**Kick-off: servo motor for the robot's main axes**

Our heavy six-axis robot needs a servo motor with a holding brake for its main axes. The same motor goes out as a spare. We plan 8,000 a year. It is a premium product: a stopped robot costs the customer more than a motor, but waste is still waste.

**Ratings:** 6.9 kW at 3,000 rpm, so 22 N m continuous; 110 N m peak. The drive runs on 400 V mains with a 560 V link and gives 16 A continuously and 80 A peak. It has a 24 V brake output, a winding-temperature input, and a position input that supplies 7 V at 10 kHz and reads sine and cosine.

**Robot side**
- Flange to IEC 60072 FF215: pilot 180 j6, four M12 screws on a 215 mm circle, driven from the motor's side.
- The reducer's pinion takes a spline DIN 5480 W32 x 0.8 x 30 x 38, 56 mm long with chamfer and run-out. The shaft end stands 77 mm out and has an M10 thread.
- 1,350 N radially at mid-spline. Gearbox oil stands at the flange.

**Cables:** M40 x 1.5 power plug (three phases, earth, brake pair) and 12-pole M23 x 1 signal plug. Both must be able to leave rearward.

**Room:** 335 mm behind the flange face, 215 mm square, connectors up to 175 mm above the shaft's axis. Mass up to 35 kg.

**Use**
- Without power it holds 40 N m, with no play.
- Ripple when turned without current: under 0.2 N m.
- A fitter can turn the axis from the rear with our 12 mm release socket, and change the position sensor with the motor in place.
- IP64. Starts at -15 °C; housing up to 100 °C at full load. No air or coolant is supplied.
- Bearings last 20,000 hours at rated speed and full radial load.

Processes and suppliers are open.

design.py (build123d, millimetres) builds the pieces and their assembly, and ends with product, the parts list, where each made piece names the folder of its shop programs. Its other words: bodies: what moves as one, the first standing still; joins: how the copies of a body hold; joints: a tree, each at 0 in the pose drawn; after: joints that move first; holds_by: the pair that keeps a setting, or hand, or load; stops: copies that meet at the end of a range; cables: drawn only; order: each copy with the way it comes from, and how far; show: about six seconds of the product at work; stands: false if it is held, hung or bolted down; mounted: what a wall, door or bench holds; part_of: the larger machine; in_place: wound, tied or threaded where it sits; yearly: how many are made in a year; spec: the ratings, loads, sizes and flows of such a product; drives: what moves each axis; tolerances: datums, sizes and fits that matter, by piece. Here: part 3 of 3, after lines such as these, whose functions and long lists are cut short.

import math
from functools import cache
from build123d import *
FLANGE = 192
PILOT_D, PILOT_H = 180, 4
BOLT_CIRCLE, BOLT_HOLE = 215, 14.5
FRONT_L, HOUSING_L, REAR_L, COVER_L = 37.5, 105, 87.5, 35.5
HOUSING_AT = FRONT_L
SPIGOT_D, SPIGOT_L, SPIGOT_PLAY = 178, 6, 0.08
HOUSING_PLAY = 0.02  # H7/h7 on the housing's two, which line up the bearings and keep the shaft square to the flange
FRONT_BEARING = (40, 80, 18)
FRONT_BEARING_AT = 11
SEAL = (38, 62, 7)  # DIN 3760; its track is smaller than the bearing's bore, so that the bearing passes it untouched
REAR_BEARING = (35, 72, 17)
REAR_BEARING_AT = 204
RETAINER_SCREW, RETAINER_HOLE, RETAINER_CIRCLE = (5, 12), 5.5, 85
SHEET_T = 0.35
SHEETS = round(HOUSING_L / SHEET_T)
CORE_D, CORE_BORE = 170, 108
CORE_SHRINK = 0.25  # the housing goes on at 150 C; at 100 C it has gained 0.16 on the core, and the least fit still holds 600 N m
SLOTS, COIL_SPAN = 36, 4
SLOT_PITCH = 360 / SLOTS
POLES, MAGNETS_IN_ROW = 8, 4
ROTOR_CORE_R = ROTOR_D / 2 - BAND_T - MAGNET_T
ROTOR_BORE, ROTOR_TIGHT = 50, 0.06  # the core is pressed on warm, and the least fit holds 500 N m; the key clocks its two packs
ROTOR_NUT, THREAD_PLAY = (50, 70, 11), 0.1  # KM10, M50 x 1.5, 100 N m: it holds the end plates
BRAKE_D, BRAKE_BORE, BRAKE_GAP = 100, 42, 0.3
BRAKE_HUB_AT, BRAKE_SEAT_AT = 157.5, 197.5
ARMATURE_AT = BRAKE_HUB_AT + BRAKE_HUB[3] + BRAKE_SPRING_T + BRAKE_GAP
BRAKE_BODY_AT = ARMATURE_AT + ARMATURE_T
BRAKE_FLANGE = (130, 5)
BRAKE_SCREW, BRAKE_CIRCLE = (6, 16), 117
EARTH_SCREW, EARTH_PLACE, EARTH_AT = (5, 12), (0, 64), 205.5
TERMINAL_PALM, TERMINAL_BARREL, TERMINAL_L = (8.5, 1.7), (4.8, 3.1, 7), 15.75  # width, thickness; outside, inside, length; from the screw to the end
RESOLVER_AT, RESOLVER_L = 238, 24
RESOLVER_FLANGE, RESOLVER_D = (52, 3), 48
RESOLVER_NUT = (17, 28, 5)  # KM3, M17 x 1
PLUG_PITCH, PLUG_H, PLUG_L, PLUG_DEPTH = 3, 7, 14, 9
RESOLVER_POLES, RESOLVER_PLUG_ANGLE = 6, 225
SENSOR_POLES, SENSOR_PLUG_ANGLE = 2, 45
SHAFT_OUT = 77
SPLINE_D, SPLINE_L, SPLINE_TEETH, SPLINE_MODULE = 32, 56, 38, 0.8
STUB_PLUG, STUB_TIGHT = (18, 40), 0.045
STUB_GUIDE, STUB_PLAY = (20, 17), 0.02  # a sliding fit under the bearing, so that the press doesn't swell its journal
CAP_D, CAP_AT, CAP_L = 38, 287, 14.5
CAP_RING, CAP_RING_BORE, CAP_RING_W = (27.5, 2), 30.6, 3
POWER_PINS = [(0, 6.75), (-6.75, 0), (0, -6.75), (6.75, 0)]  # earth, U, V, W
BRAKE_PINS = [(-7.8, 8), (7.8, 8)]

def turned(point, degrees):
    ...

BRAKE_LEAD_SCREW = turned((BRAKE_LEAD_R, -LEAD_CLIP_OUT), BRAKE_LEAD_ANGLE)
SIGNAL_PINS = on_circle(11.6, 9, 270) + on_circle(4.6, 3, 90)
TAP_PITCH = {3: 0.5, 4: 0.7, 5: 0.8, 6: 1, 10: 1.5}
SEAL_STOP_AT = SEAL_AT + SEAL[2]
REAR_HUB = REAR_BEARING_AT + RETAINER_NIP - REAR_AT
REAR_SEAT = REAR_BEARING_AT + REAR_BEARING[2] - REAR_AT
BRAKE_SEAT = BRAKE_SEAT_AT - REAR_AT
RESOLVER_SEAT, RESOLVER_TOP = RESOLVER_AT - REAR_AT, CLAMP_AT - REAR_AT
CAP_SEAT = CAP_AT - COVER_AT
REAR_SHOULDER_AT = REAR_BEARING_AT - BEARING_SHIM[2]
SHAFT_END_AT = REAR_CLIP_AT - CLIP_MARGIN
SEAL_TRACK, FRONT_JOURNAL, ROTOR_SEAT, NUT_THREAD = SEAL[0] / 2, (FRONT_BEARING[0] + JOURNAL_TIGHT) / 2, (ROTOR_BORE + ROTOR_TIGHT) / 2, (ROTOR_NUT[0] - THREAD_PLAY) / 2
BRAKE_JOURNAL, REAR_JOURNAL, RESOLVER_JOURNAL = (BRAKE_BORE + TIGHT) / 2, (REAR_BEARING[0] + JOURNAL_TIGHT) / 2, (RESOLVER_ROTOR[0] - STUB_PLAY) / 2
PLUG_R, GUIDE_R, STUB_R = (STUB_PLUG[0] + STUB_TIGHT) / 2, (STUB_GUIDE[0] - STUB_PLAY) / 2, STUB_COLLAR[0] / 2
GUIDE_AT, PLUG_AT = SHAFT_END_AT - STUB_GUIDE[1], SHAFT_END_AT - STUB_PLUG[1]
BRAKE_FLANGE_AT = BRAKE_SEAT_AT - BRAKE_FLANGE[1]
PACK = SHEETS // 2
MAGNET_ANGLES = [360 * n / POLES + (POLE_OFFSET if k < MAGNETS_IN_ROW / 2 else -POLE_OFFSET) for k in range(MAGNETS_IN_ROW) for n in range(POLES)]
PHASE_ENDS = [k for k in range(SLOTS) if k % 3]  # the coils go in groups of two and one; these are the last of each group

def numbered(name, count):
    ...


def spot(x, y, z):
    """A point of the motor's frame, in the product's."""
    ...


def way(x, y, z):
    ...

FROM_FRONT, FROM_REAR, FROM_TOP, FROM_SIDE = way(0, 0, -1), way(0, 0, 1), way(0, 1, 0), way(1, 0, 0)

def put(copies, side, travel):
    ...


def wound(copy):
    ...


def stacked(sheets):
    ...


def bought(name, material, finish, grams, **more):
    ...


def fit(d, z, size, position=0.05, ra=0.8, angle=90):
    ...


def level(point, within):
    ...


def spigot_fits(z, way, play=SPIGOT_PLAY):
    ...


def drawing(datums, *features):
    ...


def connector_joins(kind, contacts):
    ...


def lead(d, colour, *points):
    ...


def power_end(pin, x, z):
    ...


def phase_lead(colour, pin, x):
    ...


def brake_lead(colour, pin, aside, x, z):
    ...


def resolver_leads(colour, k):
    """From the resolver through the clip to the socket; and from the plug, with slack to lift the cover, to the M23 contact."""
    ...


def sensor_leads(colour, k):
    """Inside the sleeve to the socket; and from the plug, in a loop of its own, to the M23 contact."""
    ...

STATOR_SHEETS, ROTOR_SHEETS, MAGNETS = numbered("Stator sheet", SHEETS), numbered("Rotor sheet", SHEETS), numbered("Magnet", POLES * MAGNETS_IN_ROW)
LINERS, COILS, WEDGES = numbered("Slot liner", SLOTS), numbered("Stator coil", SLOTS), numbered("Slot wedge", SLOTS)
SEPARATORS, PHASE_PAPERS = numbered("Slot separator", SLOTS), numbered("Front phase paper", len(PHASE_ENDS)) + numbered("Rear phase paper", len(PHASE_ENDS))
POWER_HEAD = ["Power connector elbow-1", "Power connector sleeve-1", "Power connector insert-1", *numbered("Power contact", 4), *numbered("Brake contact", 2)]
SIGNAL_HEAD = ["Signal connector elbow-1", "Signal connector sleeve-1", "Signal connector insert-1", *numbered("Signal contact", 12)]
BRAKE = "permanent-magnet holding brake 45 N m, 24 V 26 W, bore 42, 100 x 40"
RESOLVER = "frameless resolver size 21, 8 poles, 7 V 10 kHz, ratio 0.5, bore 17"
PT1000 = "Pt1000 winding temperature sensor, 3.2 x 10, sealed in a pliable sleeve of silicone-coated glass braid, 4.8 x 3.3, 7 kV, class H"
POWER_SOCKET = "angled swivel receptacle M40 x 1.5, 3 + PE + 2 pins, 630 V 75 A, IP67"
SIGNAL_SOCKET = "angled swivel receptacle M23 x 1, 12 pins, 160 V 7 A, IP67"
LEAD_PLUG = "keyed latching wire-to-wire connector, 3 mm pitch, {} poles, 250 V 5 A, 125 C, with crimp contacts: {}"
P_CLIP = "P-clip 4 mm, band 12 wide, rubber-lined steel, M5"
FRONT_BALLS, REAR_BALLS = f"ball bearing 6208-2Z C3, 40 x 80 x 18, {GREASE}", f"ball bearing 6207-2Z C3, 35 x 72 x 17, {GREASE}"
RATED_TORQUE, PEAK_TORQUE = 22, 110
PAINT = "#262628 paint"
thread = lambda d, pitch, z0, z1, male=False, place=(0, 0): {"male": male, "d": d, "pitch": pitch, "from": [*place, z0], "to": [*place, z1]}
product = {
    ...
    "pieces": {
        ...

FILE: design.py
        "Winding sensor": bought(PT1000, "ceramic", "white plastic", 0.3),
        "Sensor sleeve": bought(PT1000, "silicone", "#b5732f plastic", 1.3),
        "Magnet": bought("NdFeB arc magnet N38UH, R52.5 x R48.5 x 41 deg x 26, 180 C", "neodymium", "nickel", 28),
        "Rotor band": bought("glass banding tape with epoxy, class H, wound and cured in place", "glass fibre epoxy", "#cdbb7c plastic", 33),
        "Rotor key": bought("parallel key DIN6885 A 14 x 9 x 100, steel C45", "steel C45", "bright steel", 96),
        "Brake key": bought("parallel key DIN6885 A 12 x 8 x 32, steel C45", "steel C45", "bright steel", 22),
        "Rotor nut, thread lock": bought("shaft nut DIN 981 KM10, M50 x 1.5", "steel", "blackened steel", 140, threads=[thread(ROTOR_NUT[0], 1.5, 0, ROTOR_NUT[2])]),
        "Resolver nut, thread lock": bought("shaft nut DIN 981 KM3, M17 x 1", "steel", "blackened steel", 13, threads=[thread(RESOLVER_NUT[0], 1, 0, RESOLVER_NUT[2])]),
        "Front bearing inner ring": bought(FRONT_BALLS, "bearing steel 100Cr6", "bright steel", 110),
        "Front bearing outer ring": bought(FRONT_BALLS, "bearing steel 100Cr6", "bright steel", 270),
        "Rear bearing inner ring": bought(REAR_BALLS, "bearing steel 100Cr6", "bright steel", 85),
        "Rear bearing outer ring": bought(REAR_BALLS, "bearing steel 100Cr6", "bright steel", 210),
        "Circlip": bought("shaft circlip DIN 471 40 x 1.75, groove 37.5 x 1.85", "spring steel", "blackened spring steel", 6, flexible=True),
        "Brake circlip": bought("shaft circlip DIN 471 42 x 1.75, groove 39.5 x 1.85", "spring steel", "blackened spring steel", 6.5, flexible=True),
        "Rear circlip": bought("shaft circlip DIN 471 35 x 1.5, groove 33 x 1.6", "spring steel", "blackened spring steel", 4, flexible=True),
        "Bearing shim": bought("shim ring 35 x 45 x 0.5, steel, DIN 988", "steel strip, cold rolled", "steel", 2.4),
        "Wave spring": bought("wave spring washer for bearing 6208, 79 x 70 x 0.8, 4 waves, free height 4.8, 250 N", "spring steel", "bright steel", 7),
        "Shaft seal": bought("rotary shaft seal 38 x 62 x 7, type AS, fkm", "rubber FKM", "#5a3a2c rubber", 30),
        "Brake hub": bought(BRAKE, "steel", "zinc steel", 440),
        "Brake spring": bought(BRAKE, "spring steel", "blackened spring steel", 13),
        "Brake armature": bought(BRAKE, "steel", "nitrided grey steel", 255),
        "Brake body": bought(BRAKE, "steel", "zinc steel", 850, threads=[thread(RETAINER_SCREW[0], TAP_PITCH[RETAINER_SCREW[0]], BRAKE_FLANGE_AT - BRAKE_BODY_AT, BRAKE_SEAT_AT - BRAKE_BODY_AT, place=BRAKE_LEAD_SCREW)]),
        "Brake outer pole": bought(BRAKE, "steel", "zinc steel", 265),
        "Brake coil": bought(BRAKE, "copper, potted", "copper", 138),
        "Brake magnet": bought(BRAKE, "neodymium", "nickel", 34),
        "Resolver rotor": bought(RESOLVER, "laminated steel and copper", "steel", 95),
        "Resolver stator": bought(RESOLVER, "laminated steel and copper", "stainless steel", 150),
        "Power connector foot": bought(POWER_SOCKET, "zinc", PAINT, 55),
        "Power connector elbow": bought(POWER_SOCKET, "zinc", PAINT, 210),
        "Power connector sleeve": bought(POWER_SOCKET, "brass", "nickel", 25),
        "Power connector insert": bought(POWER_SOCKET, "PA6-GF30 V0", "#7d2a1e plastic", 30),
        "Power contact": bought(POWER_SOCKET, "brass", "gold", 3.3),
        "Brake contact": bought(POWER_SOCKET, "brass", "gold", 0.9),
        "Signal connector foot": bought(SIGNAL_SOCKET, "zinc", PAINT, 18),
        "Signal connector elbow": bought(SIGNAL_SOCKET, "zinc", PAINT, 65),
        "Signal connector sleeve": bought(SIGNAL_SOCKET, "brass", "nickel", 8),
        "Signal connector insert": bought(SIGNAL_SOCKET, "PBT-GF30 V0", "#ddd6c4 plastic", 5),
        "Signal contact": bought(SIGNAL_SOCKET, "brass", "gold", 0.2),
        "Earth terminal": bought("bare ring terminal 4 mm2, M5", "copper, tinned", "tin", 1.5),
        "Earth lock washer": bought("spring lock washer M5, DIN 127 B, 5.1 x 9.2 x 1.2", "spring steel", "zinc steel", 0.4),
        "Lead clip": bought(P_CLIP, "steel", "zinc steel", 3.9),
        "Lead clip liner": bought(P_CLIP, "rubber EPDM", "black rubber", 0.5),
        "Resolver socket": bought(LEAD_PLUG.format(RESOLVER_POLES, "socket with lug"), "PA6 V0", "black plastic", 2.5),
        "Resolver plug": bought(LEAD_PLUG.format(RESOLVER_POLES, "plug"), "PA6 V0", "black plastic", 1.5),
        "Sensor socket": bought(LEAD_PLUG.format(SENSOR_POLES, "socket with lug"), "PA6 V0", "white plastic", 1.5),
        "Sensor plug": bought(LEAD_PLUG.format(SENSOR_POLES, "plug"), "PA6 V0", "white plastic", 0.6),
        "Grommet": bought("rubber grommet for an 8 mm hole, 8 x 5, 6 mm panel", "silicone", "black rubber", 0.6),
        "Spigot O-ring": {"bought": "ORING 175x2", "material": "rubber FKM"},
        "Cap O-ring": {"bought": "ORING 27.5x2", "material": "rubber FKM"},
        "Power connector O-ring": {"bought": "ORING 26x1.5", "material": "rubber FKM"},
        "Signal connector O-ring": {"bought": "ORING 17x1.5", "material": "rubber FKM"},
        "Tie screw": {"bought": "ISO4762 M10x180", "finish": PAINT},
        "Cover screw, thread lock": {"bought": "ISO7045 M6x35", "finish": PAINT},
        "Brake screw, thread lock": {"bought": "ISO4762 M6x16"},
        "Retainer screw, thread lock": {"bought": "ISO7380 M5x12"},
        "Earth screw": {"bought": "ISO7380 M5x12"},
        "Lead clip screw, thread lock": {"bought": "ISO7380 M5x12"},
        "Clamp screw, thread lock": {"bought": "ISO4762 M3x8"},
        "Socket screw": {"bought": "ISO4762 M3x8"},
        "Power connector screw, thread lock": {"bought": "ISO4762 M4x10", "finish": PAINT},
        "Signal connector screw, thread lock": {"bought": "ISO4762 M3x8", "finish": PAINT},
        "Dowel": {"bought": "ISO2338 5x12"},
        "Warning label": bought("self-adhesive polyester label, triangle 25", "polyester film", "#f2b705 plastic", 0.04),
        "Type label": bought("self-adhesive polyester label, 27 x 40", "polyester film", "white plastic", 0.15),
        "Test label": bought("self-adhesive polyester label, round 20", "polyester film", "#d98a92 plastic", 0.04),
    },
    "bodies": {
        "stator": ["Front shield-1"],
        "rotor": [
            "Shaft-1", "Resolver shaft-1", "Rotor key-1", "Rotor end plate-1", "Rotor end plate-2", "Rotor nut, thread lock-1", "Rotor band-1", *ROTOR_SHEETS, *MAGNETS,
            "Front bearing inner ring-1", "Circlip-1", "Rear bearing inner ring-1", "Bearing shim-1", "Bearing shim-2", "Rear circlip-1",
            "Brake key-1", "Brake hub-1", "Brake spring-1", "Brake circlip-1", "Resolver rotor-1", "Resolver nut, thread lock-1",
        ],
        "armature": ["Brake armature-1"],
    },
    "joins": [
        *[[sheet, "Stator housing-1", "press"] for sheet in STATOR_SHEETS],  # shrunk in
        *[[sheet, "Shaft-1", "press"] for sheet in ROTOR_SHEETS],
        *[[a, b, "glue"] for sheets in (STATOR_SHEETS, ROTOR_SHEETS[:PACK], ROTOR_SHEETS[PACK:]) for a, b in zip(sheets, sheets[1:])],  # the strip comes with bonding varnish, and each stack is baked
        *[[liner, STATOR_SHEETS[0], "glue"] for liner in LINERS],
        *[[coil, LINERS[k - COIL_SPAN // 2], "glue"] for k, coil in enumerate(COILS)],
        *[[wedge, liner, "glue"] for wedge, liner in zip(WEDGES, LINERS)],
        *[[separator, liner, "glue"] for separator, liner in zip(SEPARATORS, LINERS)],
        *[[paper, COILS[k], "glue"] for paper, k in zip(PHASE_PAPERS, 2 * PHASE_ENDS)],
        *[[tape, separator, "glue"] for tape in numbered("Layer tape", 2) for separator in SEPARATORS[::6]],
        *[["Coil joints-1", coil, "glue"] for coil in COILS[::6]],
        ["Coil joints-1", "Sensor sleeve-1", "tie"],  # laced; the sensor comes sealed in its sleeve
        *[[magnet, ROTOR_SHEETS[int((k // POLES + 0.5) * SHEETS / MAGNETS_IN_ROW)], "glue"] for k, magnet in enumerate(MAGNETS)],
        *[["Rotor band-1", magnet, "glue"] for magnet in MAGNETS],
        ["Front bearing inner ring-1", "Shaft-1", "press"], ["Rear bearing inner ring-1", "Shaft-1", "press"], ["Brake hub-1", "Shaft-1", "press"],
        ["Resolver shaft-1", "Shaft-1", "press"], ["Shaft seal-1", "Front shield-1", "press"],
        ["Resolver plug-1", "Resolver socket-1", "snap"], ["Sensor plug-1", "Sensor socket-1", "snap"],
        ["Brake coil-1", "Brake body-1", "glue"], ["Brake magnet-1", "Brake body-1", "glue"], ["Brake outer pole-1", "Brake magnet-1", "glue"],  # potted
        *connector_joins("Power", numbered("Power contact", len(POWER_PINS)) + numbered("Brake contact", len(BRAKE_PINS))),
        *connector_joins("Signal", numbered("Signal contact", len(SIGNAL_PINS))),
        ["Dowel-1", "Stator housing-1", "press"], ["Dowel-2", "Stator housing-1", "press"], ["Dowel-3", "Rear shield-1", "press"],
        ["Warning label-1", "Stator housing-1", "glue"], ["Warning label-2", "Stator housing-1", "glue"],
        ["Type label-1", "Rear shield-1", "glue"], ["Test label-1", "Front shield-1", "glue"],
    ],
    "joints": [
        {"name": "shaft", "type": "hinge", "on": "stator", "moves": "rotor", "at": spot(0, 0, 0), "axis": FROM_FRONT, "after": {"brake": BRAKE_GAP}},
        # The brake's magnet pulls the armature shut; with 24 V on the coil the flat spring lifts it off.
        {"name": "brake", "type": "slide", "on": "rotor", "moves": "armature", "at": spot(0, 0, ARMATURE_AT), "axis": FROM_FRONT, "range": [0, BRAKE_GAP], "holds_by": ["Brake armature-1", "Brake body-1"]},
    ],
    "stops": [
        {"joint": "brake", "at": 0, "between": ["Brake armature-1", "Brake body-1"]},
        {"joint": "brake", "at": BRAKE_GAP, "between": ["Brake armature-1", "Brake spring-1"]},
    ],
    "drives": [{"joint": "shaft", "by": ["Stator coil-1", "Rotor band-1"], "rated": RATED_TORQUE, "peak": PEAK_TORQUE, "speed": 18000, "brake": True}],
    # Supply, all from the robot's cabinet, whose stop circuit takes away both the torque and the brake's voltage:
    #   motor: servo drive on a 560 V link, 16 A rated and 80 A peak, by contacts U, V, W of the M40 socket and 4 mm2 leads to the coil joints;
    #     the fuses and the trips for current, earth fault and winding temperature are the drive's
    #   earth: contact PE of the M40 socket, by a 4 mm2 lead to a screw of its own in the rear shield; bare joint faces and screws carry it on
    #   brake: 24 V, 1.1 A, from the drive's brake output, by the two thin contacts of the M40 socket and 0.75 mm2 leads
    #   resolver: 7 V, 10 kHz, 50 mA; its excitation, sine and cosine pairs go to the drive's resolver input by the six-pole plug and the M23 socket
    #   winding sensor: 1 mA from the drive's temperature input, by the M23 socket, the two-pole plug and the sleeve through the rear wall
    "cables": [
        phase_lead("black", POWER_PINS[1], -35), phase_lead("brown", POWER_PINS[2], -26.5), phase_lead("grey", POWER_PINS[3], -31),
        lead(3.4, "green", ((-TERMINAL_L, EARTH_PLACE[1], EARTH_AT - TERMINAL_BARREL[0] / 2), (-1, 0, 0)), ((-31, 67, 194), (-0.4, 0.3, -1)), ((-39, 70.5, 180), (-0.1, 0, -1)), *power_end(POWER_PINS[0], -39, 166)),
        brake_lead("red", BRAKE_PINS[0], -0.9, -42, 171), brake_lead("blue", BRAKE_PINS[1], 0.9, -43.5, 164),
        *[cable for k, colour in enumerate(("red", "black", "yellow", "blue", "white", "brown")) for cable in resolver_leads(colour, k)],
        *[cable for k, colour in enumerate(("white", "orange")) for cable in sensor_leads(colour, k)],
    ],
    "order": [
        {"group": "stator core", "steps": stacked(STATOR_SHEETS)},
        {"group": "wound stator", "steps": [
            {"put": ["Stator housing-1"]}, put("@stator core", FROM_REAR, 120),
            put(LINERS, FROM_REAR, 115), put(SEPARATORS, FROM_REAR, 120), *map(wound, COILS + numbered("Layer tape", 2)), put(WEDGES, FROM_FRONT, 135),
            *[{"put": [paper], "in_place": "threaded"} for paper in PHASE_PAPERS],
            put(["Sensor sleeve-1", "Winding sensor-1"], FROM_REAR, 10), wound("Coil joints-1"),
            put("Dowel-1", FROM_FRONT, 10), put("Dowel-2", FROM_REAR, 10), put("Spigot O-ring-1", FROM_FRONT, 28), put("Spigot O-ring-2", FROM_REAR, 95),
        ]},
        {"group": "front pack", "steps": stacked(ROTOR_SHEETS[:PACK])}, {"group": "rear pack", "steps": stacked(ROTOR_SHEETS[PACK:])},

        {"group": "rear end", "steps": [
            {"put": ["Rear shield-1"]}, put(["Rear bearing inner ring-1", "Rear bearing outer ring-1"], FROM_FRONT, 90),
            put("Bearing retainer-1", FROM_FRONT, 72), put(numbered("Retainer screw, thread lock", 4), FROM_FRONT, 80),
            put("Earth terminal-1", FROM_FRONT, 72), put("Earth lock washer-1", FROM_FRONT, 72), put("Earth screw-1", FROM_FRONT, 82),
            put(["Brake body-1", "Brake coil-1", "Brake magnet-1", "Brake outer pole-1"], FROM_FRONT, 65), put(numbered("Brake screw, thread lock", 4), FROM_FRONT, 75),
            put(["Lead clip-2", "Lead clip liner-2"], FROM_FRONT, 55), put("Lead clip screw, thread lock-2", FROM_FRONT, 65),
            put("Grommet-1", FROM_REAR, 15), put("Dowel-3", FROM_REAR, 10), put("Spigot O-ring-3", FROM_REAR, 10),
        ]},
        {"group": "rotor", "steps": [
            {"put": ["Shaft-1"]}, put("Resolver shaft-1", FROM_REAR, 45),
            put("Rotor end plate-1", FROM_REAR, 262), put("Rotor key-1", FROM_TOP, 12), put("@front pack", FROM_REAR, 260), put("@rear pack", FROM_REAR, 210),
            put("Rotor end plate-2", FROM_REAR, 155), put("Rotor nut, thread lock-1", FROM_REAR, 150),
            *[put(magnet, way(*turned((1, 0), a), 0), 10) for magnet, a in zip(MAGNETS, MAGNET_ANGLES)], wound("Rotor band-1"),
            put("Brake key-1", FROM_TOP, 10), put(["Brake hub-1", "Brake spring-1", "Brake armature-1"], FROM_REAR, 140), put("Brake circlip-1", FROM_REAR, 102),
            put(["Front bearing inner ring-1", "Front bearing outer ring-1"], FROM_FRONT, 108), put("Circlip-1", FROM_FRONT, 90),
            # Two depths choose the shim: armature to shaft shoulder, and pole faces to inner ring. A sleeve through the resolver's bore presses on that ring.
            # The brake's gap is then checked at 24 V with a cranked feeler, through the shield's open mouth.
            put("Bearing shim-1", FROM_REAR, 92), put("@rear end", FROM_REAR, 155), put("Bearing shim-2", FROM_REAR, 75), put("Rear circlip-1", FROM_REAR, 75),
        ]},
        {"group": "cover", "steps": [
            {"put": ["Cover-1"]}, put("Signal connector O-ring-1", FROM_TOP, 5), put("Signal connector foot-1", FROM_TOP, 10),
            # Each connector goes on whole, and its elbow is swivelled aside for the two screws under it
            put(numbered("Signal connector screw, thread lock", 4), FROM_TOP, 15), put(SIGNAL_HEAD, FROM_TOP, 15),
        ]},
        {"put": ["Front shield-1"]}, put("Wave spring-1", FROM_REAR, 32), put("@wound stator", FROM_REAR, 30),
        # Against the magnets' side pull, a mandrel through the seal's bore takes the shaft by its tapped centre, and the rear shield slides on four rods in the tie screws' holes.
        # The power and brake leads are drawn up through their opening, cut to length there and crimped to the M40 contacts.
        put("@rotor", FROM_REAR, 315), put(numbered("Tie screw", 4), FROM_REAR, 215),
        put(["Resolver rotor-1", "Resolver stator-1"], FROM_REAR, 58), put("Resolver nut, thread lock-1", FROM_REAR, 35),
        put(numbered("Resolver clamp", 3), FROM_REAR, 25), put(numbered("Clamp screw, thread lock", 3), FROM_REAR, 28),
        put(["Lead clip-1", "Lead clip liner-1"], FROM_REAR, 15), put("Lead clip screw, thread lock-1", FROM_REAR, 25),
        put(["Resolver socket-1", "Sensor socket-1"], FROM_REAR, 15), put(numbered("Socket screw", 2), FROM_REAR, 20),
        *[put(plug, way(*turned((0, -1), a), 0), PLUG_DEPTH + 1) for plug, a in (("Resolver plug-1", RESOLVER_PLUG_ANGLE), ("Sensor plug-1", SENSOR_PLUG_ANGLE))],
        put("@cover", FROM_REAR, 65), put(numbered("Cover screw, thread lock", 4), FROM_REAR, 48),
        {"group": "cap", "steps": [{"put": ["Cap-1"]}, put("Cap O-ring-1", FROM_FRONT, 12)]}, put("@cap", FROM_REAR, 20),
        put("Power connector O-ring-1", FROM_TOP, 5), put("Power connector foot-1", FROM_TOP, 10), put(numbered("Power connector screw, thread lock", 4), FROM_TOP, 20), put(POWER_HEAD, FROM_TOP, 20),
        put("Shaft seal-1", FROM_FRONT, 85),
        put("Warning label-1", FROM_SIDE, 5), put(["Warning label-2", "Type label-1", "Test label-1"], FROM_TOP, 5),
    ],
    "show": [
        {"move": {"brake": BRAKE_GAP}, "seconds": 0.4},
        {"move": {"shaft": 900}, "seconds": 2.2}, {"move": {"shaft": 540}, "seconds": 1.2}, {"move": {"shaft": 0}, "seconds": 1.8},
        {"move": {"brake": 0}, "seconds": 0.4},
    ],
    "tolerances": {
        "Front shield": drawing(
            [[0, PILOT_D / 2 + 3, 0], [0, PILOT_D / 2, -2]],
            fit(PILOT_D, -2, "js6"), fit(FRONT_BEARING[1], FRONT_BEARING_AT + 5, "H6"), fit(SPIGOT_D, FRONT_L - 3, "H7"), fit(SEAL[1], SEAL_STOP_AT - 3, "H8", 0.1, 1.6),
        ),
        "Stator housing": drawing([[0, SPIGOT_D / 2 + 3, HOUSING_L], [0, CORE_D / 2, HOUSING_L / 2]], fit(CORE_D, HOUSING_L / 2, "H7"), *spigot_fits(0, -1, HOUSING_PLAY), *spigot_fits(HOUSING_L, 1, HOUSING_PLAY)),
        # A worn die blanks larger and pierces smaller: the core stays 0.21 to 0.37 tight in its housing, the rotor 0.02 to 0.12 on its shaft
        "Stator sheet": drawing(
            [[0, CORE_D / 2 - 5, 0], [0, (CORE_D + CORE_SHRINK) / 2, SHEET_T / 2]],
            fit(CORE_D + CORE_SHRINK, SHEET_T / 2, [0, 0.12], 0.15, 3.2), fit(CORE_BORE, SHEET_T / 2, [-0.06, 0.06], 0.15, 3.2, angle=SLOT_PITCH / 2),
        ),
        "Rotor sheet": drawing([[0, 2 - ROTOR_CORE_R, 0], [0, -ROTOR_BORE / 2, SHEET_T / 2]], fit(ROTOR_BORE, SHEET_T / 2, [-0.05, 0.03], 0.15, 3.2, angle=270)),
        "Rear shield": drawing(
            [[0, SPIGOT_D / 2 + 3, 0], [0, SPIGOT_D / 2, 3]],
            fit(SPIGOT_D, 3, "H7"), fit(REAR_BEARING[1], REAR_SEAT - 5, "H6"), fit(RESOLVER_FLANGE[0] + 0.04, RESOLVER_SEAT + 1, "H7"), *spigot_fits(REAR_L, 1),
            fit(BRAKE_FLANGE[0] + 0.04, BRAKE_SEAT - 0.7, "H8", ra=1.6, angle=45),
            level((*turned((BRAKE_CIRCLE / 2 + 4.5, 0), 45), BRAKE_SEAT), 0.05), level((0, REAR_BEARING[1] / 2 - 2, REAR_SEAT), 0.05), level((*turned((RETAINER_CIRCLE / 2, 0), 45), REAR_HUB), 0.05),
        ),
        "Cover": drawing([[0, SPIGOT_D / 2 + 3, 0], [0, SPIGOT_D / 2, 3]], fit(SPIGOT_D, 3, "H7"), fit(CAP_RING_BORE, CAP_SEAT - CAP_RING_W / 2, "H8", 0.2, 1.6)),
        "Cap": drawing([[0, CAP_D / 2 - 1, 0], [0, CAP_D / 2, CAP_L / 2]], fit(CAP_RING[0], -CAP_RING_W / 2, "h9", 0.1, 1.6)),
        "Shaft": drawing(
            [[0, REAR_JOURNAL + 2, REAR_SHOULDER_AT], [0, REAR_JOURNAL, REAR_BEARING_AT + 8]],
            fit(2 * FRONT_JOURNAL, FRONT_BEARING_AT + 9, "js5", 0.02), fit(2 * REAR_JOURNAL, REAR_BEARING_AT + 8, "js5", 0.02), fit(2 * SEAL_TRACK, 2, "h8", 0.02, 0.4),
            fit(2 * ROTOR_SEAT, HOUSING_AT + 1, "js6", 0.02), fit(2 * BRAKE_JOURNAL, BRAKE_HUB_AT + 1, "js5", 0.02), level((0, BRAKE_JOURNAL + 1.5, BRAKE_HUB_AT), 0.05),
            fit(STUB_PLUG[0], PLUG_AT + 10, "H6", 0.02), fit(STUB_GUIDE[0], GUIDE_AT + 8, "H7", 0.02), level((0, GUIDE_R + 4, SHAFT_END_AT), 0.05),
        ),
        "Resolver shaft": drawing(
            [[0, GUIDE_R + 4, SHAFT_END_AT], [0, GUIDE_R, GUIDE_AT + 8]],
            fit(2 * PLUG_R, PLUG_AT + 10, "js5", 0.01), fit(2 * GUIDE_R, GUIDE_AT + 8, "js6", 0.01), fit(2 * RESOLVER_JOURNAL, RESOLVER_AT + 10, "js6", 0.02), level((0, RESOLVER_JOURNAL + 2, RESOLVER_AT), 0.1),
        ),
    },
    "spec": {
        "grams": 30000,
        "size": [SHAFT_OUT + CAP_AT + CAP_L, FLANGE, None],
        "volts": 400, "watts": 6900, "ip": 64, "rpm": 3000,
        "mates": [["Front shield-1", f"PCD {BOLT_CIRCLE}"]],
        "loads": [{"on": "Shaft-1", "newtons": 1350, "way": [0, 0, -1], "at": spot(0, 0, SPLINE_L / 2 - SHAFT_OUT)}, {"joint": "shaft", "newton_metres": PEAK_TORQUE}],
        "celsius": [-15, 100],  # from a cold store to the housing at full load
    },
}
